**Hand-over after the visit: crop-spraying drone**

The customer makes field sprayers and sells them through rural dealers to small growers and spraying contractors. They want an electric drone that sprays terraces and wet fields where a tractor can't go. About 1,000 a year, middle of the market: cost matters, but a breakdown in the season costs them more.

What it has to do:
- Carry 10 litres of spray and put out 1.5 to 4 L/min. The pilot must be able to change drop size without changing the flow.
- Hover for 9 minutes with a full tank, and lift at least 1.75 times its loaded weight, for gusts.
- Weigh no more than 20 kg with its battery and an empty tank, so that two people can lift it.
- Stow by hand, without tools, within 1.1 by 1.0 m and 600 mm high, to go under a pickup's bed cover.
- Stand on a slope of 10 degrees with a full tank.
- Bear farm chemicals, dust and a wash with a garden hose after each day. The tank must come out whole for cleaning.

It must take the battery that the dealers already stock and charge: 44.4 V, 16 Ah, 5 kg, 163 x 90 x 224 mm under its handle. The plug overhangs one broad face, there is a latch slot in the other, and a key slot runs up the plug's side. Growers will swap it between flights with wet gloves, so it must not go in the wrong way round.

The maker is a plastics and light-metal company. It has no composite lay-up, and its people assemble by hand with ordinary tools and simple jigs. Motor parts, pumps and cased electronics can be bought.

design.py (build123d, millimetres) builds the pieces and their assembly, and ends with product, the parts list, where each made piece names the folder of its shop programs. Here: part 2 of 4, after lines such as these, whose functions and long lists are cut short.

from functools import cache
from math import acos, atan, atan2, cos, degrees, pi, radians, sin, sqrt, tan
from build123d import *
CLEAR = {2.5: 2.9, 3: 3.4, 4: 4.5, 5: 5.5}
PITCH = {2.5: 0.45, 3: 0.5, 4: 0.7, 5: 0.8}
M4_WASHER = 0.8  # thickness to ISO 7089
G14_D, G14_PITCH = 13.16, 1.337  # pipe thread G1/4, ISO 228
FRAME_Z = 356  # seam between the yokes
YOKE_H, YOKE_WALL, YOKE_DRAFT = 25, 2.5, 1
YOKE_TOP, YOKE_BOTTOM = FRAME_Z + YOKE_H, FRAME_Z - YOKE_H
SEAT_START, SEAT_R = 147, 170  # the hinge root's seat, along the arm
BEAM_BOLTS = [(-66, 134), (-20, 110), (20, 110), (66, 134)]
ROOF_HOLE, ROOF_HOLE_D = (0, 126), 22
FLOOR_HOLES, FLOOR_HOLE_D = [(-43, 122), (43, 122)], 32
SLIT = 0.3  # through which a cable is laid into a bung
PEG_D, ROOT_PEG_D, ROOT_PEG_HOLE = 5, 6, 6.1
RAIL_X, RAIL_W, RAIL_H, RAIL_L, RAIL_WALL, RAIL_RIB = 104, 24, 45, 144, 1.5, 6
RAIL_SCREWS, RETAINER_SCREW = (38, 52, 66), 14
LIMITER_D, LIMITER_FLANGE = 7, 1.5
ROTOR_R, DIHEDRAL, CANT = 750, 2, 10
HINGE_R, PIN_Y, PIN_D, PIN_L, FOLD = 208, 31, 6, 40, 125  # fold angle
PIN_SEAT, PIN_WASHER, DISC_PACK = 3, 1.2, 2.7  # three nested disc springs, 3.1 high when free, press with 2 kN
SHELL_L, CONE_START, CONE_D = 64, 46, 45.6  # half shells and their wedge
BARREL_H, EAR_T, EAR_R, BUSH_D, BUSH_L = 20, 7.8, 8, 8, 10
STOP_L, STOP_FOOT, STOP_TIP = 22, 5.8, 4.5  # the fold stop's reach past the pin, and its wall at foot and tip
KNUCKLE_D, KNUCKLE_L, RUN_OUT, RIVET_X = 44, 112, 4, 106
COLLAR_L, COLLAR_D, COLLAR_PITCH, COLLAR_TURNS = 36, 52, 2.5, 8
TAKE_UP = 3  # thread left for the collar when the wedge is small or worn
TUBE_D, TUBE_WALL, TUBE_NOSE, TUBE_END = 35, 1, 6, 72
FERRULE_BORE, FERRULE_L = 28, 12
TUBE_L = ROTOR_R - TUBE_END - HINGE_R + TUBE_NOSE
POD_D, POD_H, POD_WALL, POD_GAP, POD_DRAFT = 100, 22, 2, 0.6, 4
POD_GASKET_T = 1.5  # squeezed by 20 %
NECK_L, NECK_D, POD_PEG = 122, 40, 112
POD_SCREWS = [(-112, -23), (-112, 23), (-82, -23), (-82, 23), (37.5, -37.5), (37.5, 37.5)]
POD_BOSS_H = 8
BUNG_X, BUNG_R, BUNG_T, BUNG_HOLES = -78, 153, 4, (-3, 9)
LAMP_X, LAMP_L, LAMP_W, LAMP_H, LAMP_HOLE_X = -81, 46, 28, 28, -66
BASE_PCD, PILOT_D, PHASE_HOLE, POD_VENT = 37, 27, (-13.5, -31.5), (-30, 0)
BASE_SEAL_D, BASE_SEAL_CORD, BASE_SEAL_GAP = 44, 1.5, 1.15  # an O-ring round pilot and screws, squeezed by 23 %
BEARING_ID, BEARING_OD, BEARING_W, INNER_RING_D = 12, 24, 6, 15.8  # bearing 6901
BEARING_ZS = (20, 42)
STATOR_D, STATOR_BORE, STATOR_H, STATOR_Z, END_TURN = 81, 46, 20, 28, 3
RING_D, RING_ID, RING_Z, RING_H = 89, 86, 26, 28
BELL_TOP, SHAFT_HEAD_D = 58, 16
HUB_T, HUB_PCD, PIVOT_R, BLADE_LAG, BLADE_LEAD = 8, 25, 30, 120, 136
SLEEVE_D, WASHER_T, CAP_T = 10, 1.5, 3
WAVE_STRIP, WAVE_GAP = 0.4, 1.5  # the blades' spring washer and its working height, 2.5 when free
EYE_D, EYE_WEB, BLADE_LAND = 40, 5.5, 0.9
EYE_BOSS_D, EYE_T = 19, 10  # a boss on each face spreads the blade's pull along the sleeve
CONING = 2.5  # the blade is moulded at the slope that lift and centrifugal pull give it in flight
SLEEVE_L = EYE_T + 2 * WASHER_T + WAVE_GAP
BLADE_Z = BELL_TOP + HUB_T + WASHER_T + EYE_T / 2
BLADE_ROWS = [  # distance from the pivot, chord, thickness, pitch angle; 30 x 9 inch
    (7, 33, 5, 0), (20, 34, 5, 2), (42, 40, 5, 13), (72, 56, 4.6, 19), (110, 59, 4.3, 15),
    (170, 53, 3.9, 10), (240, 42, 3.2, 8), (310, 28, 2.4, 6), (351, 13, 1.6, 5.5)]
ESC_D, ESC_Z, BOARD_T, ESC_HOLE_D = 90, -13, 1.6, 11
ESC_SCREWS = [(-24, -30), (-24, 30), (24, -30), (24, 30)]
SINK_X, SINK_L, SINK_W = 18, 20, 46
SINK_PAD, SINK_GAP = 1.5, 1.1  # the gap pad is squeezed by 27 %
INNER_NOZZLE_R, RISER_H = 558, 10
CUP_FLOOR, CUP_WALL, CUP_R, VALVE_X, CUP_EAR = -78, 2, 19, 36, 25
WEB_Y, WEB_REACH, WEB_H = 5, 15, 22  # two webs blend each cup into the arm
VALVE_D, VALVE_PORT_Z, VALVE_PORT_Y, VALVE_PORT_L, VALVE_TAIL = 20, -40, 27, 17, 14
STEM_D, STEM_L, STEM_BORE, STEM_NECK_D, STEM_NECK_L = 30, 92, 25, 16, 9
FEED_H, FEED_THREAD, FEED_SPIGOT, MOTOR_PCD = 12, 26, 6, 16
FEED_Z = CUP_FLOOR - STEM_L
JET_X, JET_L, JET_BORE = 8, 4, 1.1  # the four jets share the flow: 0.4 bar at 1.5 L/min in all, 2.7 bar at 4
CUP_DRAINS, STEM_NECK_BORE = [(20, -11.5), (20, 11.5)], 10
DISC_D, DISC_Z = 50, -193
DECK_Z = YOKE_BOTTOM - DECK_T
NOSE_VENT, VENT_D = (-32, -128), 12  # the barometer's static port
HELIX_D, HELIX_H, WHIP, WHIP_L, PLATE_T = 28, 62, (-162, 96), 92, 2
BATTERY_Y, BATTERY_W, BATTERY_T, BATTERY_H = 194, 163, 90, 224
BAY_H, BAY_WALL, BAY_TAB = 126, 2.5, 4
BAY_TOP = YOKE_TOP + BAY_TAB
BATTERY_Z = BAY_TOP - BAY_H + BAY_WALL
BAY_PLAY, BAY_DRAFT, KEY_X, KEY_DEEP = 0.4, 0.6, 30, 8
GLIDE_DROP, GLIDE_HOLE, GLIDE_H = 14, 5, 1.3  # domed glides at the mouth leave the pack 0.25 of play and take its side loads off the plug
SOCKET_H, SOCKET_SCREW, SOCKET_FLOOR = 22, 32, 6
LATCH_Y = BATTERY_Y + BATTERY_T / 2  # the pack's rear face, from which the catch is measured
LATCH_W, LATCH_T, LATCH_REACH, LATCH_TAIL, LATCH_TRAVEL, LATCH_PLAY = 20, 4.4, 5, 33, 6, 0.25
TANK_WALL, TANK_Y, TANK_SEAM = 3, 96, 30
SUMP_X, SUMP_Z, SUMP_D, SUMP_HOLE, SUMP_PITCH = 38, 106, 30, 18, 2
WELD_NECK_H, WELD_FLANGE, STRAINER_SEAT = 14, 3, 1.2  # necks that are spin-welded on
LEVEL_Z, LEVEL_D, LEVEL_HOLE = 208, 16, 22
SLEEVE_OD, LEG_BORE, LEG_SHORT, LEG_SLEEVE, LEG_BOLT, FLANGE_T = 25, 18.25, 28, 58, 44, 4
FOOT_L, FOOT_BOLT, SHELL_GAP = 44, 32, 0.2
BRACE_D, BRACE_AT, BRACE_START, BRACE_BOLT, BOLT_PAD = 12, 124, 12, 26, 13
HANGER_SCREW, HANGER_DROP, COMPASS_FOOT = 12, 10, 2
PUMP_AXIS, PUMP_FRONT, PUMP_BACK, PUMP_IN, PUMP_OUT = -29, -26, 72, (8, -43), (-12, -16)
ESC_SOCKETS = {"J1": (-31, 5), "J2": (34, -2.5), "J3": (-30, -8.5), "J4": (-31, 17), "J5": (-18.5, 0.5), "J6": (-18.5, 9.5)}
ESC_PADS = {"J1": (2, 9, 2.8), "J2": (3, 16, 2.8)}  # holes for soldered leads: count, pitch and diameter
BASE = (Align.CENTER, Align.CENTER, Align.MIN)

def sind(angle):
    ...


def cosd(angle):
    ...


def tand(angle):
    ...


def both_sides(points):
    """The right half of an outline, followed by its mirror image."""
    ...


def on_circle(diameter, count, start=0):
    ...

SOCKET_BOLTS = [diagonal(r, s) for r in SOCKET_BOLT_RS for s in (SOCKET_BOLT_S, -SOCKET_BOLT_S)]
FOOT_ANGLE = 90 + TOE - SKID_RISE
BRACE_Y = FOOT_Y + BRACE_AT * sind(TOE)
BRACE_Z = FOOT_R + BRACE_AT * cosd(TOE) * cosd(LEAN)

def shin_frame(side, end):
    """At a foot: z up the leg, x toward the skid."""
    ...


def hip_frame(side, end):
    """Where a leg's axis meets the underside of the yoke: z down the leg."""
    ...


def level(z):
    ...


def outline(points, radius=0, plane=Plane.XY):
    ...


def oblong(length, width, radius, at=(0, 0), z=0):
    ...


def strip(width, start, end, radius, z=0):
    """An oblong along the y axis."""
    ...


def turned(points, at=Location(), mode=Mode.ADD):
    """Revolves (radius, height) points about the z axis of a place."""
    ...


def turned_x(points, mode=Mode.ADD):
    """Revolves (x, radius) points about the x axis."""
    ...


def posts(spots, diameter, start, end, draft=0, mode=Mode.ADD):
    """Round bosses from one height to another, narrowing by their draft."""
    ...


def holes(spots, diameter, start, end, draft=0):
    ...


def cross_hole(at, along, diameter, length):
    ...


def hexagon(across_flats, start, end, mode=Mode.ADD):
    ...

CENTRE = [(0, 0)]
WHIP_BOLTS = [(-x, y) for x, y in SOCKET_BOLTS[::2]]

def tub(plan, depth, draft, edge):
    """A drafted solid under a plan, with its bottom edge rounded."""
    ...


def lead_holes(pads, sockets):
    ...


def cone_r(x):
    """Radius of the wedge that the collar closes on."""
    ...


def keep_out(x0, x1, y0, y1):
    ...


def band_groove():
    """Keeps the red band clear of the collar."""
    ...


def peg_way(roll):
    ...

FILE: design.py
def make_knuckle(moulded=False):
    r = TUBE_D / 2 + 0.1
    with BuildPart() as part:
        turned_x([(0, 0), (0, CONE_D / 2), (CONE_START, CONE_D / 2), (SHELL_L, KNUCKLE_D / 2), (KNUCKLE_L - 1, KNUCKLE_D / 2),
                  (KNUCKLE_L, KNUCKLE_D / 2 - 1), (KNUCKLE_L, 0)])
        keep_out(0, SHELL_L, -CONE_D, 0)
        stop = [tuple((Pos(0, PIN_Y) * Rot(0, 0, 180 - FOLD) * Pos(EAR_R, -along)).position)[:2] for along in (STOP_L, 0)]
        extrude(outline([(0.5, 18), (STOP_L + 1, 18), *stop, (0.5, PIN_Y + 5)]), BARREL_H / 2, both=True, taper=0.7)  # its flank stops the fold
        for way in (1, -1):
            posts([(0, PIN_Y)], 2 * EAR_R - 0.6, 0, way * BARREL_H / 2, 0.7)
            loft([outline([(3.4 + draft, 22.9 + draft), (STOP_L + 1 - 5 * draft, 22.9 + draft), (8 + draft, 31 - 2 * draft)], 1.2, level(way * z))
                  for z, draft in ((1.5, 0.2), (BARREL_H / 2, 0))], mode=Mode.SUBTRACT)
        socket = [(SHELL_L, r - 0.6), (KNUCKLE_L - 1.15, r - 0.15)] if moulded else [(KNUCKLE_L - 1, r)]
        turned_x([(0, 0), (0, r + 0.6), (SHELL_L, r), *socket, (KNUCKLE_L, r + 1), (KNUCKLE_L, 0)], Mode.SUBTRACT)
        band_groove()
        for way in (1, -1):
            holes([(0, PIN_Y)], BUSH_D - 0.3, way * BARREL_H / 2, 0, 0.7)
        if not moulded:
            holes([(0, PIN_Y)], BUSH_D, -BARREL_H, BARREL_H)
            cross_hole((RIVET_X, 0, 0), (0, 1, 0), 4.1, 2 * KNUCKLE_D)
    return part.part


COLLAR_THREAD = SHELL_L + RUN_OUT + TAKE_UP - CONE_START


def make_lock_collar(moulded=False):
    """Its axis is z, from the mouth of the wedge."""
    r, stock = KNUCKLE_D / 2, moulded * COLLAR_PITCH / 2
    with BuildPart() as part:
        thread = [(r - stock - 0.15, COLLAR_L), (r - stock, COLLAR_THREAD + 0.7), (r - 0.07, COLLAR_THREAD)] if moulded else [(r, COLLAR_L)]
        turned([(CONE_D / 2 + 0.6, 0), (COLLAR_D / 2, 0), (COLLAR_D / 2 - 0.6, COLLAR_L - 2), (r + 1.5, COLLAR_L),
                *thread, (r, SHELL_L - CONE_START), (cone_r(CONE_START + 0.8), 0.8)])
        posts(on_circle(COLLAR_D - 1, 16), 4, 0, COLLAR_L - 8, 1)  # grip ribs
    return part.part


def tube_x(r):
    """A radius of the craft, measured from the arm tube's inner end."""
    return r - HINGE_R + TUBE_NOSE


def arm_tube(roll, nozzle=None):
    with BuildPart() as part:
        turned_x([(0, TUBE_D / 2 - TUBE_WALL), (TUBE_L, TUBE_D / 2 - TUBE_WALL), (TUBE_L, TUBE_D / 2), (0, TUBE_D / 2)])
        cross_hole((TUBE_NOSE + RIVET_X, 0, 0), peg_way(roll + 90), 4.1, 2 * TUBE_D)
        holes([(tube_x(ROTOR_R - POD_PEG), 0)], PEG_D, 0, TUBE_D)
        if nozzle:  # plumb under the arm, while the pod leans
            cross_hole(Vector(tube_x(INNER_NOZZLE_R), 0) - peg_way(nozzle) * TUBE_D / 2, peg_way(nozzle), 12, TUBE_D / 2)
    return part.part


def make_front_left_tube():
    return arm_tube(0, nozzle=-CANT)


def make_front_right_tube():
    return arm_tube(0, nozzle=CANT)


def make_rear_right_tube():
    return arm_tube(-CANT)


def make_rear_left_tube():
    return arm_tube(CANT)


TUBE_BORE = TUBE_D - 2 * TUBE_WALL
FERRULE_D = TUBE_BORE - 0.1


def make_tube_ferrule():  # keeps the tube's nose round, and its edge off the harness
    r, bore = FERRULE_D / 2, FERRULE_BORE / 2
    with BuildPart() as part:
        turned([(bore + 1.5, 0), (r, 0), (r, FERRULE_L), (bore, FERRULE_L), (bore, 2)])
    return part.part


def bung(bore, openings):
    """A rubber disc, slit from its rim to each hole, so that it goes round cables that have their plugs on; it is bedded in silicone."""
    with BuildPart() as part:
        posts(CENTRE, bore - 0.1, 0, BUNG_T)
        for x, y, diameter in openings:
            holes([(x, y)], diameter, 0, BUNG_T)
            with Locations(Pos(x, y) * Rot(0, 0, degrees(atan2(y, x)))):
                Box(bore, SLIT, BUNG_T, align=(Align.MIN, Align.CENTER, Align.MIN), mode=Mode.SUBTRACT)
    return part.part


def make_tube_bung():  # grips the arm's harness and keeps spray out of pod and yoke
    return bung(TUBE_BORE, [(0, BUNG_HOLES[0], 10)])


def make_twin_bung():  # also passes the inner atomiser's lead
    return bung(TUBE_BORE, [(0, BUNG_HOLES[0], 10), (0, BUNG_HOLES[1], 3)])


def make_stem_bung():  # keeps spray off the atomiser's motor
    return bung(STEM_NECK_BORE, [(0, 0, 3)])


# Pods: the origin is where the rotor's axis meets the arm's

POD_FEET = POD_SCREWS[4:]  # these screws draw up on feet, the others on the tube


def pod_drum(wall=0):
    with BuildPart() as drum:
        posts(CENTRE, POD_D - 2 * wall, 0, POD_H - wall, POD_DRAFT)
        fillet(drum.edges().sort_by(Axis.Z)[-1], 6 - wall)
    return drum.part


def pod_plan():
    """The flange where the two shells meet."""
    with BuildSketch(level(POD_GAP)) as plan:
        add(oblong(NECK_L - 30, 56, 5, (-(NECK_L + 30) / 2 + 1, 0)))
    return plan.sketch


def pod_skin(way):
    with BuildPart() as skin:
        add(pod_drum())
        turned_x([(-NECK_L, 0), (-NECK_L, NECK_D / 2 - 0.8), (0.8 - NECK_L, NECK_D / 2), (-30, NECK_D / 2), (-30, 0)])
        split(bisect_by=level(POD_GAP))
        extrude(pod_plan(), 2.6, taper=3)
        posts(POD_SCREWS, 9.4, POD_GAP, POD_BOSS_H, 2)
        if way > 0:
            extrude(oblong(LAMP_L + 0.8, LAMP_W + 0.8, 6.4, (LAMP_X, 0), POD_H / 2), POD_H / 2, taper=2)
        else:
            for angle in (-122, -110, -98, -86, -74, -62, -28, -17, -6, 6, 17, 28, 62, 74, 86, 98, 110, 122):  # cooling ribs
                place = Rot(0, 0, angle)
                loft([place * oblong(6, 3, 0.8, (POD_D / 2 - 0.5, 0), POD_GAP), place * oblong(4, 2, 0.8, (POD_D / 2 - 1.5, 0), POD_H - 7)])
            posts(POD_FEET, 7.8, POD_GAP, -POD_GAP, 5)
            mirror(about=Plane.XY, mode=Mode.REPLACE)
    return skin.part


def pod_room(way):
    """The controller's chamber, the tube's seat and the passage between them."""
    with BuildPart() as room:
        add(pod_drum(POD_WALL))
        turned_x([(-NECK_L, 0), (-NECK_L, TUBE_D / 2 + 0.6), (0.6 - NECK_L, TUBE_D / 2), (0.2 - TUBE_END, TUBE_D / 2),
                  (0.4 - TUBE_END, TUBE_D / 2 - 0.8), (-30, TUBE_D / 2), (-30, 0)])
        if way < 0:
            mirror(about=Plane.XY, mode=Mode.REPLACE)
    return room.part


def lamp_well():
    """Cores out the lamp's seat down to the neck, round a land for the lamp."""
    with BuildPart() as well:
        extrude(oblong(LAMP_L - 4, LAMP_W - 4, 4, (LAMP_X, 0), POD_H), -POD_H / 2, taper=4)
        turned_x([(-NECK_L, 0), (-NECK_L, NECK_D / 2), (0, NECK_D / 2), (0, 0)], Mode.SUBTRACT)
        extrude(oblong(24, 12, 2, (LAMP_X - 6, 0), POD_H / 2), POD_H / 2 - 1, taper=3, mode=Mode.SUBTRACT)
    return well.part


BASE_SCREWS = on_circle(BASE_PCD, 4, 45)
MOTOR_SEAT_T = 3.5


def make_upper_pod(cast=False):
    with BuildPart() as part:
        add(pod_skin(1))
        add(pod_room(1), mode=Mode.SUBTRACT)
        add(lamp_well(), mode=Mode.SUBTRACT)
        posts(CENTRE, 54, POD_H - POD_WALL, POD_H - MOTOR_SEAT_T, 45)
        for angle in (40, 90, 140, 220, 270, 320):  # ribs that carry the thrust to the wall
            extrude(Rot(0, 0, angle) * oblong(23, 2.2, 0.5, (35.5, 0), POD_H - POD_WALL + 0.5), -6, taper=3)
        posts([(-POD_PEG, 0)], PEG_D, TUBE_D / 2 + 1, TUBE_D / 2 - 1.5, 4)
        holes([PHASE_HOLE], 12, POD_H - MOTOR_SEAT_T, POD_H)
        holes([(LAMP_HOLE_X, 0)], 8.4, TUBE_D / 2 - 3, POD_H, 3)
        if cast:
            holes(CENTRE, PILOT_D - 1, POD_H - MOTOR_SEAT_T, POD_H, 3)
        else:
            holes(CENTRE, PILOT_D, 0, POD_H)
            holes(BASE_SCREWS, CLEAR[4], POD_H - MOTOR_SEAT_T, POD_H)
            holes(POD_SCREWS, 4, 0, POD_BOSS_H)
    return part.part


def sink_form(wall=0):
    """The floor rises under the transistors; with a wall, the hollow beneath."""
    with BuildPart() as form:
        extrude(oblong(SINK_L + 1 - 2 * wall, SINK_W + 1 - 2 * wall, 4 - wall, (SINK_X, 0), -POD_H), POD_H + ESC_Z - SINK_GAP - wall, taper=4)
    return form.part


CUP_SCREWS = [(0, -CUP_EAR), (0, CUP_EAR)]


def make_lower_pod(cast=False):
    floor = POD_WALL - POD_H
    with BuildPart() as part:
        add(pod_skin(-1))
        add(pod_room(-1), mode=Mode.SUBTRACT)
        add(sink_form())
        add(sink_form(POD_WALL), mode=Mode.SUBTRACT)
        posts(ESC_SCREWS, 7.2, floor, ESC_Z, 3)
        posts(CUP_SCREWS, 8.6, floor, ESC_Z - 2, 3)
        holes(POD_SCREWS, CLEAR[4] + 0.45, POD_GAP, -POD_BOSS_H, 1.5)
        holes(CENTRE, 12, -POD_H, floor)
        holes([POD_VENT], 3, -POD_H, floor)
        if not cast:
            holes(ESC_SCREWS, 3, -POD_H, 0)
            holes(CUP_SCREWS, 4, -POD_H, 0)
    return part.part


def make_pod_gasket():
    with BuildPart() as part:
        posts(CENTRE, POD_D, 0, POD_GASKET_T)
        extrude(Pos(0, 0, -POD_GAP) * pod_plan(), POD_GASKET_T)
        posts(POD_FEET, 12, 0, POD_GASKET_T)
        holes(CENTRE, POD_D - 7, 0, POD_GASKET_T)
        keep_out(-NECK_L, 0, -TUBE_D / 2, TUBE_D / 2)
        holes(POD_SCREWS, CLEAR[4], 0, POD_GASKET_T)
        holes(POD_FEET, 7.8, 0, POD_GASKET_T)
    return part.part


def make_speed_controller(pads=ESC_PADS):
    with BuildPart() as part:
        posts(CENTRE, ESC_D, 0, BOARD_T)
        holes(CENTRE, ESC_HOLE_D, 0, BOARD_T)
        holes(ESC_SCREWS, 3.2, 0, BOARD_T)
        lead_holes(pads, ESC_SOCKETS)
    return part.part


def make_thermal_pad():
    with BuildPart() as part:
        extrude(oblong(SINK_L, SINK_W, 3), SINK_PAD)
    return part.part


def hood_form(wall=0):
    with BuildPart() as form:
        loft([oblong(LAMP_L - 2 * wall, LAMP_W - 2 * wall, 6 - wall),
              oblong(LAMP_L - 14 - 1.6 * wall, LAMP_W - 2 - 2 * wall, 6 - wall, (-6 + 0.2 * wall, 0), LAMP_H - wall)])
        fillet(form.faces().sort_by(Axis.Z)[-1].edges(), 3.5 - wall)
    return form.part


def make_lamp_hood():
    with BuildPart() as part:
        add(hood_form())
        add(hood_form(1.8), mode=Mode.SUBTRACT)
    return part.part


# Motors and propellers, in the pod's heights

BASE_TOP = BEARING_ZS[1] + BEARING_W
BEARING_SEAT = BEARING_OD - 0.012  # M7
BASE_TAP, BASE_DRILL = 10, 14


def make_motor_base():
    low, high, seat = BEARING_ZS[0], BEARING_ZS[1], BEARING_SEAT / 2
    with BuildPart() as part:
        turned([(seat + 0.3, low), (PILOT_D / 2 - 0.32, low), (PILOT_D / 2 - 0.02, low + 0.3), (PILOT_D / 2 - 0.02, POD_H),
                (BASE_SEAL_D / 2, POD_H), (BASE_SEAL_D / 2, POD_H + BASE_SEAL_GAP), (24.5, POD_H + BASE_SEAL_GAP), (24.5, STATOR_Z),
                (STATOR_BORE / 2 - 0.02, STATOR_Z), (STATOR_BORE / 2 - 0.02, BASE_TOP - 0.8), (STATOR_BORE / 2 - 0.82, BASE_TOP),
                (seat + 0.3, BASE_TOP), (seat, BASE_TOP - 0.3), (seat, high), (seat - 1.5, high),
                (seat - 1.5, low + BEARING_W), (seat, low + BEARING_W), (seat, low + 0.3)])
        holes(BASE_SCREWS, 4, POD_H, POD_H + BASE_TAP)
        holes(BASE_SCREWS, 4 - PITCH[4], POD_H, POD_H + BASE_DRILL - 1)
    return part.part


SHAFT_END = BEARING_ZS[0] + 0.3


def make_motor_shaft():
    r = BEARING_ID / 2
    with BuildPart() as part:
        turned([(0, SHAFT_END), (r - 0.5, SHAFT_END), (r, SHAFT_END + 0.5), (r, BASE_TOP), (r + 0.02, BASE_TOP), (r + 0.02, BELL_TOP),
                (SHAFT_HEAD_D / 2 - 0.02, BELL_TOP), (SHAFT_HEAD_D / 2 - 0.02, BELL_TOP + 3), (0, BELL_TOP + 3)])
        holes(CENTRE, 5, SHAFT_END, SHAFT_END + 11)
        holes(CENTRE, 5 - PITCH[5], SHAFT_END, SHAFT_END + 14)
    return part.part


def ring(outside, bore, height):
    with BuildPart() as part:
        posts(CENTRE, outside, 0, height)
        holes(CENTRE, bore, 0, height)
    return part.part


SPACER_L = BEARING_ZS[1] - BEARING_ZS[0] - BEARING_W


def make_bearing_spacer():
    return ring(15, 12.2, SPACER_L)


HUB_SCREWS = on_circle(HUB_PCD, 4, 45)
RING_TOP = RING_Z + RING_H


def make_bell(cast=False):
    stock = 0.5 if cast else 0
    rim, spigot = RING_D / 2, RING_ID / 2 - 0.02 + stock
    with BuildPart() as part:
        turned([(0, BASE_TOP - stock), (7.4, BASE_TOP - stock), (7.8, BASE_TOP + 3), (16.5, BASE_TOP + 3), (17.5, RING_TOP),
                (spigot - 2.6 - stock, RING_TOP), (spigot - 2.2 - stock, RING_TOP - 3.5), (spigot - stock / 3, RING_TOP - 3.5),
                (spigot, RING_TOP - stock), (rim, RING_TOP - stock), (rim, RING_TOP + 1.2), (rim - 1.6, RING_TOP + 2.8), (20, BELL_TOP), (0, BELL_TOP)])
        with BuildSketch(level(BELL_TOP)) as vents:  # six spokes, which fan the windings
            Circle(37)
            Circle(23, mode=Mode.SUBTRACT)
            with PolarLocations(30, 6):
                Rectangle(30, 10, mode=Mode.SUBTRACT)
            fillet(vents.vertices(), 3)
        extrude(amount=-6, taper=4, mode=Mode.SUBTRACT)
        if cast:
            holes(CENTRE, BEARING_ID - 1, BASE_TOP - stock, BELL_TOP, 2)
        else:
            holes(CENTRE, BEARING_ID, BASE_TOP, BELL_TOP)
            holes(HUB_SCREWS, 4, BASE_TOP, BELL_TOP)
    return part.part


PIVOTS = [(PIVOT_R, 0), (-PIVOT_R, 0)]


def hub_plan(waist):
    """Two eyes, joined by tangents to a round middle."""
    eye = 10
    lean = degrees(acos((waist - eye) / PIVOT_R))
    flank = [(waist * cosd(lean), waist * sind(lean)), (PIVOT_R + eye * cosd(lean), eye * sind(lean))]
    with BuildSketch() as plan:
        Circle(waist)
        with Locations(*PIVOTS):
            Circle(eye)
        Polygon(*both_sides([(x, -y) for x, y in flank] + flank[::-1]), align=None)
    return plan.sketch


HUB_WAIST = 18


def make_hub():
    with BuildPart() as part:
        extrude(hub_plan(HUB_WAIST), HUB_T)
        holes(CENTRE, SHAFT_HEAD_D, 0, HUB_T)
        holes(PIVOTS, 5, 0, HUB_T)
        holes(HUB_SCREWS, CLEAR[4], 0, HUB_T)
    return part.part


def make_hub_cap():
    with BuildPart() as part:
        extrude(hub_plan(12), CAP_T)
        holes(CENTRE, 12, 0, CAP_T)
        holes(PIVOTS, 5.3, 0, CAP_T)
    return part.part


def make_blade_sleeve():
    return ring(SLEEVE_D, 5.2, SLEEVE_L)


def blade_rows(count=30):
    """Sections at even steps, on a smooth curve through the listed ones."""
    rates = [[(v - u) / (b[0] - a[0]) for u, v in zip(a, b)] for a, b in zip(BLADE_ROWS, BLADE_ROWS[1:])]
    slopes = [rates[0], *([2 * p * q / (p + q) if p * q > 0 else 0 for p, q in zip(a, b)] for a, b in zip(rates, rates[1:])), rates[-1]]
    rows = []
    for n in range(count):
        x = BLADE_ROWS[0][0] + (BLADE_ROWS[-1][0] - BLADE_ROWS[0][0]) * n / (count - 1)
        k = max(k for k, row in enumerate(BLADE_ROWS[:-1]) if row[0] <= x)
        step = BLADE_ROWS[k + 1][0] - BLADE_ROWS[k][0]
        t = (x - BLADE_ROWS[k][0]) / step
        rows.append([a + (b - a) * t * t * (3 - 2 * t) + step * t * (1 - t) * (p * (1 - t) - q * t)
                     for a, b, p, q in zip(BLADE_ROWS[k], BLADE_ROWS[k + 1], slopes[k], slopes[k + 1])])
    return rows


def camber_line(row, share):
    """A point of a blade's mean line, a share of the chord behind the leading edge; a third lies ahead of the pivot line."""
    _, chord, _, angle = row
    y = (0.36 + 0.14 * max(0, 1 - row[0] / 60) - share) * chord * cosd(angle)
    rise = max(0, row[0] - EYE_D / 2) * tand(CONING)
    return (y, rise + y * tand(angle) + 0.16 * min(angle / 5, 1) * chord * (share * (1 - share) - 0.2))


def blade_section(row, hand):
    shares = (0, 0.06, 0.18, 0.35, 0.55, 0.78, 1)
    fullness = (0, 0.55, 0.9, 1, 0.85, 0.48, 0)
    skins = [[(hand * y, z + way * (BLADE_LAND + (row[2] - BLADE_LAND) * full) / 2) for (y, z), full in zip((camber_line(row, s) for s in shares), fullness)]
             for way in (1, -1)]
    with BuildSketch(Plane.YZ.offset(row[0])) as section:
        with BuildLine():
            Spline(*skins[0])
            Line(skins[0][-1], skins[1][-1])
            Spline(*skins[1][::-1])
            Line(skins[1][0], skins[0][0])
        make_face()
    return section.sketch


def make_ccw_blade():
    """The two blades of a rotor are paired by weight, within 0.1 g."""
    face = [(0, EYE_T / 2), (EYE_BOSS_D / 2 - 0.3, EYE_T / 2), (EYE_BOSS_D / 2, EYE_WEB / 2), (EYE_D / 2 - 0.3, EYE_WEB / 2)]
    with BuildPart() as part:
        loft([blade_section(row, 1) for row in blade_rows()])
        turned([*((r, -z) for r, z in face), (EYE_D / 2, 0), *face[::-1]], Rot(0, 0, 180))
        holes(CENTRE, SLEEVE_D + 0.2, -EYE_T, EYE_T)
        keep_out(-EYE_D, 0.6 - EYE_D / 2, -EYE_D, EYE_D)  # land for the gate
    return part.part


def make_cw_blade():
    with BuildPart() as part:
        add(make_ccw_blade())
        mirror(about=Plane.XZ, mode=Mode.REPLACE)
    return part.part


# Atomisers: the origin is on the arm's axis, and the valve lies toward +x

def cup_plan(inset=0):
    with BuildSketch() as plan:
        with Locations((VALVE_X / 2 - 1, 0)):
            SlotCenterToCenter(VALVE_X - 2, 2 * (CUP_R - inset))
    return plan.sketch


EAR_H = 3.5


def nozzle_body_skin():
    with BuildPart() as skin:
        with Locations((0, 0, -POD_H)):
            add(tub(cup_plan(), -POD_H - CUP_FLOOR, 1.5, 2.5))
        extrude(oblong(13, 2 * CUP_EAR + 12, 5.5, z=-POD_H), -EAR_H, taper=2)
        for side in (1, -1):
            web = Pos(0, side * WEB_Y) * Rot(0, 0, 90)
            loft([web * strip(2.2, CUP_R - 3, CUP_R + WEB_REACH, 0.5, -POD_H), web * strip(1.4, CUP_R - 3, CUP_R - 0.8, 0.5, -POD_H - WEB_H)])
    return skin.part


def make_nozzle_body():
    with BuildPart() as part:
        add(nozzle_body_skin())
        with Locations((0, 0, -POD_H)):
            add(tub(cup_plan(CUP_WALL), -POD_H - CUP_FLOOR - CUP_WALL, 1.5, 1), mode=Mode.SUBTRACT)
        notch = [(VALVE_X + x, z) for x, z in both_sides([(5, VALVE_PORT_Z - 5), (6.5, 0)])]  # for the valve's inlet, on either side
        extrude(outline(notch, 3, Plane.XZ), 2 * CUP_R, both=True, mode=Mode.SUBTRACT)
        holes(CENTRE, STEM_NECK_D + 0.3, CUP_FLOOR, CUP_FLOOR + CUP_WALL)
        holes([(VALVE_X, 0)], 10.3, CUP_FLOOR, CUP_FLOOR + CUP_WALL)
        holes(CUP_DRAINS, 5, CUP_FLOOR, CUP_FLOOR + CUP_WALL)
        holes(CUP_SCREWS, CLEAR[4], -POD_H, -POD_H - EAR_H)
    return part.part


def make_nozzle_riser():
    """Between a pod and its atomiser."""
    with BuildPart() as part:
        extrude(cup_plan(), RISER_H, taper=0.7)
        posts(CUP_SCREWS, 13, 0, RISER_H, 1)
        extrude(Pos(0, 0, RISER_H) * cup_plan(2.4), -RISER_H, taper=0.7, mode=Mode.SUBTRACT)
        holes(CUP_SCREWS, CLEAR[4] + 1, RISER_H, 0, 1)
    return part.part


CLAMP_GAP, STRAP_EAR = 0.6, 5


def make_nozzle_saddle():
    with BuildPart() as part:
        extrude(Pos(0, 0, -POD_H) * cup_plan(), 2.5, taper=2)
        extrude(oblong(22, 2 * CUP_EAR + 12, 6, z=-POD_H), 2.5, taper=2)
        extrude(oblong(21, 2 * CUP_EAR - 5, 3, z=-POD_H), POD_H - CLAMP_GAP, taper=1)
        extrude(oblong(16, 2 * CUP_EAR - 10, 1.5), 2.5 - POD_H, taper=1, mode=Mode.SUBTRACT)
        posts(CUP_SCREWS, 10, -POD_H, -CLAMP_GAP, 1)
        cross_hole((0, 0, 0), (1, 0, 0), TUBE_D + 0.12, 60)
        posts(CENTRE, 11.8, -POD_H, 1.5 - TUBE_D / 2, 1)  # enters the tube, and lines the cable's hole
        holes(CUP_SCREWS, CLEAR[4] + 0.5, 0, -POD_H, 0.7)
        holes(CENTRE, 9.8, 0, -POD_H, 1)
    return part.part


def make_nozzle_strap():
    with BuildPart() as part:
        turned_x([(-10, 0), (-10, TUBE_D / 2), (-9.5, TUBE_D / 2 + 2.5), (9.5, TUBE_D / 2 + 2.5), (10, TUBE_D / 2), (10, 0)])
        split(bisect_by=level(CLAMP_GAP))
        extrude(oblong(18, 2 * CUP_EAR + 12, 5, z=CLAMP_GAP), STRAP_EAR - CLAMP_GAP, taper=2)
        cross_hole((0, 0, 0), (1, 0, 0), TUBE_D + 0.12, 60)
        holes(CUP_SCREWS, CLEAR[4], 0, STRAP_EAR)
    return part.part


STEM_ROOF, STEM_TAP = 10, 10


def make_nozzle_stem():
    """Its shoulder lies on z = 0."""
    r, neck, bore = STEM_D / 2, STEM_NECK_D / 2, STEM_NECK_BORE / 2
    with BuildPart() as part:
        turned([(bore, STEM_NECK_L), (neck - 0.8, STEM_NECK_L), (neck, STEM_NECK_L - 0.8), (neck, 2), (neck - 0.8, 2), (neck - 0.8, 0), (r - 1, 0), (r, -1),
                (r, 0.5 - STEM_L), (r - 0.5, -STEM_L), (FEED_THREAD / 2, -STEM_L), (FEED_THREAD / 2, STEM_TAP - STEM_L), (STEM_BORE / 2, STEM_TAP - STEM_L),
                (STEM_BORE / 2, -STEM_ROOF), (bore, -STEM_ROOF + (STEM_BORE / 2 - bore) / tand(70))])
    return part.part


MOTOR_SCREWS = on_circle(MOTOR_PCD, 2, 90)


def make_feed_ring():
    """Carries the atomiser's motor and leads the liquid onto the disc; its shoulder lies on z = 0."""
    r, thread = STEM_D / 2, FEED_THREAD / 2
    with BuildPart() as part:
        turned([(2.5, FEED_SPIGOT), (thread - 0.7, FEED_SPIGOT), (thread, FEED_SPIGOT - 0.7), (thread, 2), (thread - 0.8, 2), (thread - 0.8, 0),
                (r, 0), (r, -FEED_H), (2.5, -FEED_H)])
        holes(MOTOR_SCREWS, CLEAR[2.5], -FEED_H, FEED_SPIGOT)
        holes([(JET_X, 0)], 3, -FEED_H, -FEED_H / 2)
        cross_hole((r, 0, -FEED_H / 2), (1, 0, 0), 5, 12)
        cross_hole((r, 0, -FEED_H / 2), (1, 0, 0), 5 - PITCH[5], 18)
    return part.part


DISC_HUB = 9


def make_atomiser_disc():
    with BuildPart() as part:
        turned([(0, 0), (DISC_D / 2 - 1, 0), (DISC_D / 2, 2), (4.6, 2), (4.3, DISC_HUB), (0, DISC_HUB)])
        with BuildSketch(level(2)):  # vanes that break the film into drops
            with PolarLocations(DISC_D / 2 - 6, 24):
                Rectangle(11, 1.4)
        extrude(amount=3, taper=2)
        with BuildSketch():  # bore with a flat
            Circle(1.95)
            with Locations((2.5, 0)):
                Rectangle(2, 4, mode=Mode.SUBTRACT)
        extrude(amount=DISC_HUB, mode=Mode.SUBTRACT)
    return part.part


# Standard parts

@cache
def cap_screw(d, length):  # ISO 4762
    head, key = {2.5: (4.5, 2), 3: (5.5, 2.5), 4: (7, 3), 5: (8.5, 4)}[d]
    with BuildPart() as part:
        turned([(0, -length), (0.4 * d, -length), (d / 2, 0.1 * d - length), (d / 2, 0), (head / 2, 0), (head / 2, 0.9 * d), (head / 2 - 0.1 * d, d), (0, d)])
        hexagon(key, 0.45 * d, d, Mode.SUBTRACT)
    return part.part


@cache
def button_screw(d, length):  # ISO 7380
    with BuildPart() as part:
        turned([(0, -length), (0.4 * d, -length), (d / 2, 0.1 * d - length), (d / 2, 0), (0.95 * d, 0), (0.95 * d, 0.1 * d),
                (0.75 * d, 0.36 * d), (0.42 * d, 0.55 * d), (0, 0.55 * d)])
        hexagon(d / 2 + 0.5, 0.2 * d, d, Mode.SUBTRACT)
    return part.part


@cache
def lock_nut(d):  # ISO 10511
    flats, body, height = {3: (5.5, 2.4, 4), 4: (7, 3.2, 5), 5: (8, 4.7, 6.2)}[d]
    with BuildPart() as part:
        hexagon(flats, 0, body)
        posts(CENTRE, 0.94 * flats, body, height, 15)
        holes(CENTRE, d, 0, height)
    return part.part


def panel_nut(d, flats, height):
    with BuildPart() as part:
        hexagon(flats, 0, height)
        holes(CENTRE, d, 0, height)
    return part.part


def shoulder_screw(d, length, thread, thread_l):  # ISO 7379
    top = length + d / 2 + 1.5
    with BuildPart() as part:
        turned([(0, -thread_l), (thread / 2, -thread_l), (thread / 2, 0), (d / 2 - 0.02, 0), (d / 2 - 0.02, length), (d / 2 + 2, length), (d / 2 + 2, top), (0, top)])
        hexagon(d / 2, top - 0.4 * d, top, Mode.SUBTRACT)
    return part.part


def make_clinch_nut():
    with BuildPart() as part:
        turned([(2, -0.9), (2.7, -0.9), (2.7, 0), (3.95, 0), (3.95, 2), (2, 2)])
    return part.part


def make_limiter():
    r = LIMITER_D / 2 + 0.03
    with BuildPart() as part:
        turned([(2.1, LIMITER_FLANGE), (5.5, LIMITER_FLANGE), (5.5, 0), (r, 0), (r, 0.3 - YOKE_WALL), (r - 0.3, -YOKE_WALL), (2.1, -YOKE_WALL)])
    return part.part


def make_bay_glide():
    r = GLIDE_HOLE / 2 + 0.04
    with BuildPart() as part:
        turned([(0, GLIDE_H), (3, GLIDE_H), (6, 0.2), (6, 0), (r, 0), (r, -BAY_WALL), (r - 0.4, -BAY_WALL - 0.5), (0, -BAY_WALL - 0.5)])
    return part.part


def make_disc_springs():  # three nested, as fitted
    with BuildPart() as part:
        turned([(9, 0), (9, 2.4), (4, DISC_PACK), (3.1, DISC_PACK), (3.1, DISC_PACK - 2.4), (8, 0)])
    return part.part


def make_blade_wave_washer():  # as fitted
    bow = WAVE_GAP - WAVE_STRIP
    with BuildPart() as part:
        with BuildSketch(Plane.YZ):
            with BuildLine():
                ThreePointArc((-10, 0), (0, bow), (10, 0))
                Line((10, 0), (10, WAVE_STRIP))
                ThreePointArc((10, WAVE_STRIP), (0, WAVE_GAP), (-10, WAVE_STRIP))
                Line((-10, WAVE_STRIP), (-10, 0))
            make_face()
        extrude(amount=11, both=True)
        add(ring(19.9, 10.5, WAVE_GAP), mode=Mode.INTERSECT)
    return part.part


def o_ring(bore, cord):
    with BuildPart() as part:
        Torus((bore + cord) / 2, cord / 2)
    return part.part


def make_nose_vent():  # the membrane under its cap isn't drawn
    with BuildPart() as part:
        posts(CENTRE, VENT_D, 0, -7)
        hexagon(16, 0, 3)
        posts(CENTRE, 15, 3, 6, 5)
        holes(CENTRE, 7, -7, 5)
        cross_hole((0, 0, 4), (1, 0, 0), 1.6, 20)
    return part.part


def make_pod_vent():
    with BuildPart() as part:
        posts(CENTRE, 10, 0, 0.3)
    return part.part


def make_metering_jet():
    with BuildPart() as part:
        posts(CENTRE, 3, 0, -JET_L)
        hexagon(4.5, 0, 1.5)
        holes(CENTRE, JET_BORE, -JET_L, 1.5)
    return part.part


def make_blind_rivet():
    grip = (KNUCKLE_D - TUBE_D) / 2 + TUBE_WALL + 0.1
    with BuildPart() as part:
        turned([(1.2, 1.7), (2.6, 1.5), (4, 0.6), (4, 0), (2, 0), (2, -grip), (2.9, -grip - 0.3), (2.9, -grip - 1.6), (1.2, -grip - 2.6)])
    return part.part


def grommet(hole, bore, panel):
    r = hole / 2
    with BuildPart() as part:
        turned([(bore / 2, 2), (r + 1, 2), (r + 2, 0), (r, 0), (r, -panel), (r + 1.2, -panel), (r - 0.4, -panel - 2), (bore / 2, -panel - 2)])
    return part.part


# Bought units

STATOR_TEETH, MAGNETS, LEAD_BOOT_Z = 36, 42, 17

def make_stator_core():
    with BuildPart() as part:
        with BuildSketch(level(STATOR_Z)):
            Circle(29)
            with PolarLocations(34, STATOR_TEETH):
                Rectangle(11, 2.6)
            with PolarLocations(40, STATOR_TEETH):
                Rectangle(2, 5.4)
            Circle(STATOR_D / 2, mode=Mode.INTERSECT)
            Circle(STATOR_BORE / 2, mode=Mode.SUBTRACT)
        extrude(amount=STATOR_H)
    return part.part


def make_stator_winding():
    with BuildPart() as part:
        turned([(29.2, STATOR_Z - END_TURN), (38.7, STATOR_Z - END_TURN), (38.7, STATOR_Z + STATOR_H + END_TURN), (29.2, STATOR_Z + STATOR_H + END_TURN)])
        with BuildSketch(level(STATOR_Z)):
            with PolarLocations(34, STATOR_TEETH):
                Rectangle(11, 2.7)
        extrude(amount=STATOR_H, mode=Mode.SUBTRACT)
        posts([PHASE_HOLE], 9.2, STATOR_Z - 1, LEAD_BOOT_Z, 1)  # potted boot of the three leads
    return part.part


def make_magnet_ring():
    with BuildPart() as part:
        turned([(RING_ID / 2, RING_Z), (RING_D / 2, RING_Z), (RING_D / 2, RING_TOP), (RING_ID / 2, RING_TOP)])
        with BuildSketch(level(STATOR_Z)):
            with PolarLocations(STATOR_D / 2 + 1.6, MAGNETS):
                Rectangle(2.2, 4.8)
        extrude(amount=STATOR_H)
    return part.part


def make_lamp():
    with BuildPart() as part:
        extrude(oblong(20, 10, 2), 16)
        with Locations((0, 4, 10), (0, -4, 10)):
            Sphere(4)
    return part.part


ATOMISER_MOTOR_L = 44


def make_atomiser_motor():
    with BuildPart() as part:
        posts(CENTRE, 24, 0, ATOMISER_MOTOR_L)
        holes(CENTRE, 4.06, 0, 30)
        holes(MOTOR_SCREWS, 2.5, 0, 9)
    return part.part


def make_atomiser_shaft():
    tip = DISC_Z - FEED_Z - FEED_SPIGOT
    with BuildPart() as part:
        turned([(0, tip - 1.8), (2, tip - 1.8), (2, tip - 0.65), (1.6, tip - 0.65), (1.6, tip), (2, tip), (2, 29.9), (0, 29.9)])
        with Locations((2.5, 0, tip - 2)):
            Box(2, 4, DISC_HUB + 2, align=BASE, mode=Mode.SUBTRACT)
    return part.part


def make_disc_clip():  # DIN 6799
    with BuildPart() as part:
        posts(CENTRE, 7, 0, 0.6)
        holes(CENTRE, 3.2, 0, 0.6)
        keep_out(0, 4, -1.35, 1.35)
    return part.part


def push_in_port(at, hose, length):
    """The socket of a push-in fitting, along the z of a place."""
    r = hose / 2
    turned([(0, 0), (r + 2.6, 0), (r + 2.6, length - 3), (r + 1, length - 3), (r + 1, length - 1.5), (r + 2.6, length - 1.5), (r + 2.6, length), (0, length)], at)


def passage(at, diameter, start, end):
    turned([(0, start), (diameter / 2, start), (diameter / 2, end), (0, end)], at, Mode.SUBTRACT)


def pipe_stud():
    """A G1/4 stud under z = 0, with its hexagon."""
    posts(CENTRE, G14_D, 0, -7)
    hexagon(15, 0, 4)


def make_drip_valve():
    floor, tee = CUP_FLOOR + CUP_WALL, Pos(0, VALVE_PORT_Y, VALVE_PORT_Z)
    tail = CUP_FLOOR - VALVE_TAIL
    with BuildPart() as part:
        turned([(0, tail), (2.5, tail), (2.5, CUP_FLOOR - 5), (5, CUP_FLOOR - 5), (5, floor), (VALVE_D / 2, floor), (VALVE_D / 2, -30), (0, -30)])
        turned([(0, 0), (4.5, 0), (4.5, VALVE_PORT_Y), (0, VALVE_PORT_Y)], tee * Rot(90, 0, 0))
        for way in (90, -90):
            push_in_port(tee * Rot(0, way, 0), 8, VALVE_PORT_L)
            passage(tee * Rot(0, way, 0), 8, VALVE_PORT_L - 10, VALVE_PORT_L)
        passage(tee * Rot(0, 90, 0), 6, -VALVE_PORT_L, VALVE_PORT_L)
        passage(tee * Rot(90, 0, 0), 4, 0, VALVE_PORT_Y + 2)
        passage(Location(), 2.5, tail, VALVE_PORT_Z)
    return part.part


def make_blanking_plug():
    with BuildPart() as part:
        turned([(0, -10), (4, -10), (4, 0), (5, 0), (5, 3), (0, 3)])
    return part.part


FEED_ELBOW_OUT, FEED_ELBOW_UP = 4, 8


def make_feed_elbow():
    with BuildPart() as part:
        posts(CENTRE, 5, 0, -4.5)
        extrude(oblong(7, 7, 1), 7.5)
        up = Pos(0, 0, FEED_ELBOW_OUT) * Rot(0, -90, 0)
        turned([(0, 0), (2.5, 0), (2.5, FEED_ELBOW_UP), (0, FEED_ELBOW_UP)], up)
        passage(Location(), 2.6, -4.5, FEED_ELBOW_OUT + 1.5)
        passage(up, 2.2, 0, FEED_ELBOW_UP)
    return part.part


ELBOW_H, ELBOW_L = 12.5, 22


def make_sump_elbow():
    with BuildPart() as part:
        pipe_stud()
        posts(CENTRE, 13, 4, ELBOW_H)
        port = Pos(-8, 0, ELBOW_H) * Rot(0, 90, 0) * Rot(0, 0, 180)
        push_in_port(port, 10, ELBOW_L + 8)
        passage(Location(), 7, -7, ELBOW_H)
        passage(port, 8, 3, ELBOW_L + 8)
    return part.part


FORK_PITCH, FORK_L = 16, 32


def make_suction_fork():
    with BuildPart() as part:
        pipe_stud()
        extrude(oblong(FORK_PITCH + 16, 16, 7.5, z=4), 12)
        for side in (1, -1):
            push_in_port(Pos(side * FORK_PITCH / 2, 0, 16), 10, FORK_L - 16)
            passage(Pos(side * FORK_PITCH / 2, 0, 0), 7, 8, FORK_L)
        extrude(oblong(FORK_PITCH + 8, 8, 3.5, z=7), 6, mode=Mode.SUBTRACT)
        passage(Location(), 7.5, -7, 8)
    return part.part


METER_L = 40


def make_flow_meter():
    with BuildPart() as part:
        pipe_stud()
        turned([(0, 4), (11, 4), (13, 7), (13, 28), (9.5, 31), (9.5, METER_L), (0, METER_L)])
        extrude(oblong(12, 16, 2, (-15, 0), 9), 17)
        holes(CENTRE, G14_D, METER_L, METER_L - 9)
        passage(Location(), 6, -7, METER_L)
    return part.part


def make_delivery_tee():
    with BuildPart() as part:
        pipe_stud()
        posts(CENTRE, 12, 4, ELBOW_H)
        for way in (90, -90):
            push_in_port(Pos(0, 0, ELBOW_H) * Rot(0, way, 0) * Rot(0, 0, 90 + way), 8, ELBOW_L)
        passage(Location(), 5.5, -7, ELBOW_H)
        passage(Pos(0, 0, ELBOW_H) * Rot(0, 90, 0), 6, -ELBOW_L, ELBOW_L)
    return part.part


PUMP_SHAFT = Pos(0, PUMP_FRONT, PUMP_AXIS) * Rot(90, 0, 0)
HANGER_SCREWS = [(side * HANGER_SCREW, 0) for side in (1, -1)]


def pump_port(spot):
    return Pos(spot[0], PUMP_BACK, spot[1]) * Rot(-90, 0, 0)


def make_pump():
    """Hangs from its pad on z = 0; the motor points forward and the head toward the tank."""
    with BuildPart() as part:
        turned([(0, 0), (21, 0), (23, -2), (23, -60), (0, -60)], PUMP_SHAFT)
        extrude(oblong(34, 18, 3), -14)
        head = Plane.XZ.offset(-PUMP_BACK)
        extrude(head * oblong(46, 52, 9, (0, PUMP_AXIS)), 40)
        extrude(head.offset(12) * oblong(50, 56, 9, (0, PUMP_AXIS)), 9)
        holes(HANGER_SCREWS, 3, 0, -11)
        passage(PUMP_SHAFT, 6.06, -20, 0)
        for spot in (PUMP_IN, PUMP_OUT):
            passage(pump_port(spot), G14_D, -9, 0)
            passage(pump_port(spot), 8, -14, 0)
        extrude(head.offset(13) * oblong(36, 40, 8, (0, PUMP_AXIS)), 7, mode=Mode.SUBTRACT)  # diaphragm chamber
    return part.part


def make_pump_rotor():
    with BuildPart() as part:
        turned([(0, -19.9), (3, -19.9), (3, 0.6), (19, 0.6), (19, 10), (16, 13), (0, 13)])
        holes(on_circle(22, 5), 7, 9, 13)
    return part.part


def make_terrain_radar():
    with BuildPart() as part:
        extrude(oblong(32, 14, 4), -11)
        turned([(0, -11), (15, -11), (18, -14), (18, -32), (16.5, -32), (15, -36), (0, -37)])
        holes(HANGER_SCREWS, 3, 0, -11)
    return part.part


def make_compass():  # on the rear brace, 250 mm from the nearest power lead
    with BuildPart() as part:
        extrude(oblong(2 * HANGER_SCREW + 8, 14, 3), COMPASS_FOOT)
        extrude(oblong(16, 22, 3), 9)
        holes(HANGER_SCREWS, CLEAR[3], 0, COMPASS_FOOT)
    return part.part


def weld_neck(thread, bore, rebate=0):
    """Its mouth lies on z = 0."""
    r = thread / 2
    with BuildPart() as part:
        turned([(bore / 2, 0), (r - 0.8, 0), (r, -0.8), (r, 2 - WELD_NECK_H), (r + WELD_FLANGE, 2 - WELD_NECK_H), (r + WELD_FLANGE, -WELD_NECK_H), (bore / 2, -WELD_NECK_H)])
        if rebate:  # the strainer lies inside the seal
            holes(CENTRE, bore + 4, 0, -rebate)
    return part.part


LEVEL_HEAD = 10


def make_level_switch():
    r = LEVEL_D / 2 + 0.6
    with BuildPart() as part:
        turned([(0, LEVEL_HEAD), (5, LEVEL_HEAD), (6, 4), (r + 4, 3), (r + 4, 0), (r, 0), (r, -8), (3, -10), (3, -16), (r - 1, -17), (r - 1, -44), (0, -44)])
    return part.part


def basket(flange, flange_t, diameter, depth, windows):
    """A strainer's cage under its flange; the mesh in the windows isn't drawn."""
    r = diameter / 2
    with BuildPart() as part:
        turned([(r - 1.2, flange_t), (flange / 2, flange_t), (flange / 2, 0), (r, 0), (0.85 * r, -depth), (0, -depth), (0, 1.2 - depth), (0.85 * r - 1.2, 1.2 - depth)])
        with Locations((0, 0, 4 - depth)):
            with PolarLocations(0.9 * r, windows):
                Box(0.6 * r, 3 * r / windows, depth - 9, align=BASE, mode=Mode.SUBTRACT)
    return part.part


SMA_D, SMA_L = 6.35, 9  # SMA bulkhead, 1/4-36


def aerial(shape):
    with BuildPart() as part:
        turned([(0, -SMA_L), (SMA_D / 2, -SMA_L), (SMA_D / 2, 0), *shape])
    return part.part


def make_helix_aerial():
    r = HELIX_D / 2
    return aerial([(r, 0), (r, 10), (r - 0.6, 11), (r - 1, HELIX_H - 3), (r - 4, HELIX_H), (0, HELIX_H)])


def make_whip_aerial():
    return aerial([(5, 0), (5, 22), (3, 27), (2, WHIP_L), (0, WHIP_L)])


def cased_unit(unit, fan=False):
    _, _, length, width, height = unit
    with BuildPart() as part:
        extrude(oblong(length, width, 4), height)
        chamfer(part.faces().sort_by(Axis.Z)[-1].edges(), 1.5)
        if fan:
            with BuildSketch(level(height)):
                Circle(15)
                Circle(6, mode=Mode.SUBTRACT)
                with PolarLocations(10, 7):
                    Rectangle(14, 2, 25, mode=Mode.SUBTRACT)
            extrude(amount=-5, mode=Mode.SUBTRACT)
    return part.part


SOCKET_PINS, DATA_PINS, PIN_TOP = [(-13, 0), (13, 0)], [(-3.5, 2), (0, -2), (3.5, 2)], SOCKET_H - 3


def make_battery_socket():
    """The dead side has the pins, which float by 1 mm, in a drained shroud with a lead-in"""
    with BuildPart() as part:
        extrude(oblong(2 * SOCKET_SCREW + 10, 14, 4), 3)
        extrude(oblong(46, 22, 5), SOCKET_H)
        extrude(oblong(41, 17, 3, z=SOCKET_FLOOR), SOCKET_H, mode=Mode.SUBTRACT)
        extrude(oblong(44, 20, 4.5, z=SOCKET_H), -1.6, taper=45, mode=Mode.SUBTRACT)
        extrude(oblong(6, 30, 1, z=SOCKET_FLOOR), 2, mode=Mode.SUBTRACT)
        posts(SOCKET_PINS, 7, SOCKET_FLOOR, PIN_TOP - 1)
        posts(SOCKET_PINS, 7, PIN_TOP - 1, PIN_TOP, 45)
        posts(DATA_PINS, 1.5, SOCKET_FLOOR, PIN_TOP - 4)
        holes([(side * SOCKET_SCREW, 0) for side in (1, -1)], CLEAR[3], 0, 3)
    return part.part


def make_battery():  # its live contacts lie sunk in the plug
    plug_y, plug_z = ROOF_HOLE[1] - BATTERY_Y, BAY_TOP + SOCKET_H + 0.5 - BATTERY_Z
    tip = plug_z - SOCKET_H + SOCKET_FLOOR
    with BuildPart() as part:
        extrude(oblong(BATTERY_W, BATTERY_T, 9), BATTERY_H)
        chamfer(part.edges().filter_by(Plane.XY), 3)
        extrude(oblong(5.5, 2 * KEY_DEEP + 1, 1, (KEY_X, -BATTERY_T / 2)), BAY_H, mode=Mode.SUBTRACT)
        extrude(oblong(60, 44, 6, (0, plug_y + 9), plug_z), 50)
        extrude(oblong(39.6, 15.6, 3, (0, plug_y), tip), plug_z - tip)
        for pins, bore in ((SOCKET_PINS, 7.06), (DATA_PINS, 1.56)):
            holes([(x, plug_y + y) for x, y in pins], bore, tip, plug_z)
        grip = both_sides([(58, -1), (50, 24)]) + both_sides([(46, -1), (42, 15)])[::-1]
        extrude(outline([(x, BATTERY_H + z) for x, z in grip], 0, Plane.XZ), 9, both=True)
        with Locations((0, BATTERY_T / 2, BAY_TOP - 1 - BATTERY_Z)):  # slot for the latch
            Box(LATCH_W + 4, 2 * LATCH_REACH + 3, LATCH_T + 1.5, align=BASE, mode=Mode.SUBTRACT)
    return part.part


# Where the copies stand

ARMS = ["front left", "front right", "rear right", "rear left"]
HEADINGS = [225, 315, 45, 135]
HINGE_ROLLS = [180 + CANT, -CANT, 180 - CANT, CANT]  # the front arms fold downward, the rear ones over them
POD_ROLLS = [CANT, -CANT, 0, 0]
BLADE_ANGLES = [78, -54, 35, 60]
SPINS = [1, -1, 1, -1]  # 1 is anticlockwise from above

ARM_AXES = [Pos(0, 0, FRAME_Z) * Rot(0, 0, heading) * Pos(SEAT_R, 0, 0) * Rot(0, -DIHEDRAL, 0) * Pos(-SEAT_R, 0, 0) for heading in HEADINGS]
HINGES = [axis * Pos(HINGE_R, 0, 0) * Rot(roll, 0, 0) for axis, roll in zip(ARM_AXES, HINGE_ROLLS)]
PODS = [axis * Pos(ROTOR_R, 0, 0) * Rot(roll, 0, 0) for axis, roll in zip(ARM_AXES, POD_ROLLS)]
ROTORS = [pod * Rot(0, 0, angle) for pod, angle in zip(PODS, BLADE_ANGLES)]
BLADES = [rotor * Rot(0, 0, turn) * Pos(PIVOT_R, 0, BLADE_Z) for rotor in ROTORS for turn in (0, 180)]
CLAMPS = [axis * Pos(INNER_NOZZLE_R, 0, 0) * Rot(0, 0, 180) for axis in ARM_AXES[:2]]
NOZZLES = [place for pod, clamp in zip(PODS, CLAMPS) for place in (pod * Pos(0, 0, -RISER_H), clamp)]
NOZZLE_NAMES = ["left outer", "left inner", "right outer", "right inner"]
VALVES = [nozzle * Pos(VALVE_X, 0, 0) * Rot(0, 0, turn) for nozzle, turn in zip(NOZZLES, (180, 0, 0, 180))]

FLIP, ABOUT = Rot(180, 0, 0), Rot(0, 0, 180)
ENDS = [ABOUT, Location()]  # front, rear
SIDES = (-1, 1)
CORNERS = [(side, end) for side in SIDES for end in SIDES]
SHINS = [shin_frame(*corner) for corner in CORNERS]
HIPS = [hip_frame(*corner) for corner in CORNERS]
TEES = [Plane((shin * Pos(0, 0, BRACE_AT)).position, Vector(-side, 0, 0).project_to_plane(Plane((0, 0, 0), z_dir=Plane(shin).z_dir)), Plane(shin).z_dir).location
        for shin, (side, _) in zip(SHINS, CORNERS)]
FOOT_BOLTS = [shin * Rot(0, angle, 0) * Pos(0, 0, FOOT_BOLT) for shin in SHINS for angle in (0, FOOT_ANGLE)]
PUMP, RADAR = (Pos(0, end * BRACE_Y, BRACE_Z - HANGER_DROP) for end in SIDES)
SUMPS = [Pos(side * SUMP_X, TANK_SEAM, SUMP_Z) * FLIP for side in SIDES]
LATCH = Pos(0, LATCH_Y, BAY_TOP)
PINS = [hinge * Pos(0, PIN_Y, 0) * turn for hinge, turn in zip(HINGES, [FLIP, Location()] * 2)]
PIVOT_FOOT = -EYE_T / 2 - WASHER_T


def each(frames, *places):
    return [frame * place for frame in frames for place in places]


def spots(points, z, turn=Location()):
    return [Pos(x, y, z) * turn for x, y in points]


BOLT_HEAD, BOLT_NUT = (Rot(angle, 0, 0) * Pos(0, 0, BOLT_PAD) for angle in (-90, 90))
GLUE_LINE = 0.1
ON_WASHER = Pos(0, 0, M4_WASHER)
OUTER_BOLTS, INNER_BOLTS, FLANGE_Z = both_sides(SOCKET_BOLTS[::2]), both_sides(SOCKET_BOLTS[1::2]), YOKE_BOTTOM - FLANGE_T
WASHED_BOLTS = [(-x, -y) for x, y in OUTER_BOLTS] + [spot for spot in OUTER_BOLTS if spot not in WHIP_BOLTS]
FLANGE_SEATS = each(ENDS, *spots(INNER_BOLTS, FLANGE_Z, FLIP)) + spots(WASHED_BOLTS, FLANGE_Z, FLIP)
BEAM_SEATS = each([ABOUT], *spots(BEAM_BOLTS[::3], YOKE_TOP)) + spots(BEAM_BOLTS, BAY_TOP)
BEAM_NUT_SEATS = spots(BEAM_BOLTS, YOKE_BOTTOM, FLIP)
CLAMP_SEATS = spots(CUP_SCREWS, -POD_H - EAR_H, FLIP) + spots(CUP_SCREWS, STRAP_EAR)
RAIL_SEATS = [end * Pos(side * RAIL_X, y, z) * turn for z, turn in ((YOKE_BOTTOM, FLIP), (YOKE_TOP, Location()))
              for end in ENDS for side in SIDES for y in RAIL_SCREWS]
TUBE_START = Pos(HINGE_R - TUBE_NOSE - ROTOR_R, 0, 0)

PLACES = {
    "Lower yoke": each(ENDS, Pos(0, 0, FRAME_Z)),
    "Upper yoke": each(ENDS, Pos(0, 0, FRAME_Z)),
    "Side rail": each(ENDS, Pos(RAIL_X, 0, FRAME_Z)),
    "Rail limiter": RAIL_SEATS,
    "Rail screw": each(RAIL_SEATS, Pos(0, 0, LIMITER_FLANGE)),
    "Socket washer": each(ENDS, *spots(INNER_BOLTS + OUTER_BOLTS, YOKE_TOP)),
    "Socket bolt": each(ENDS, *spots(INNER_BOLTS, YOKE_TOP + M4_WASHER)),
    "Flange bolt": spots(WASHED_BOLTS, YOKE_TOP + M4_WASHER),
    "Whip bolt": spots(WHIP_BOLTS, YOKE_TOP + M4_WASHER),
    "Flange washer": FLANGE_SEATS,
    "Socket nut": each(FLANGE_SEATS, ON_WASHER) + spots(WHIP_BOLTS, FLANGE_Z - PLATE_T, FLIP),
    "Beam washer": BEAM_SEATS + BEAM_NUT_SEATS,
    "Beam bolt": each([ABOUT], *spots(BEAM_BOLTS[1:3], YOKE_TOP + PLATE_T)) + each(BEAM_SEATS, ON_WASHER),
    "Beam nut": each([ABOUT], *spots(BEAM_BOLTS, DECK_Z, FLIP)) + each(BEAM_NUT_SEATS, ON_WASHER),
    "Yoke grommet": spots(FLOOR_HOLES, YOKE_BOTTOM, FLIP),
    "Helix plate": [ABOUT * Pos(0, 0, YOKE_TOP)],
    "Helix aerial": [ABOUT * Pos(*ROOF_HOLE, YOKE_TOP + PLATE_T)],
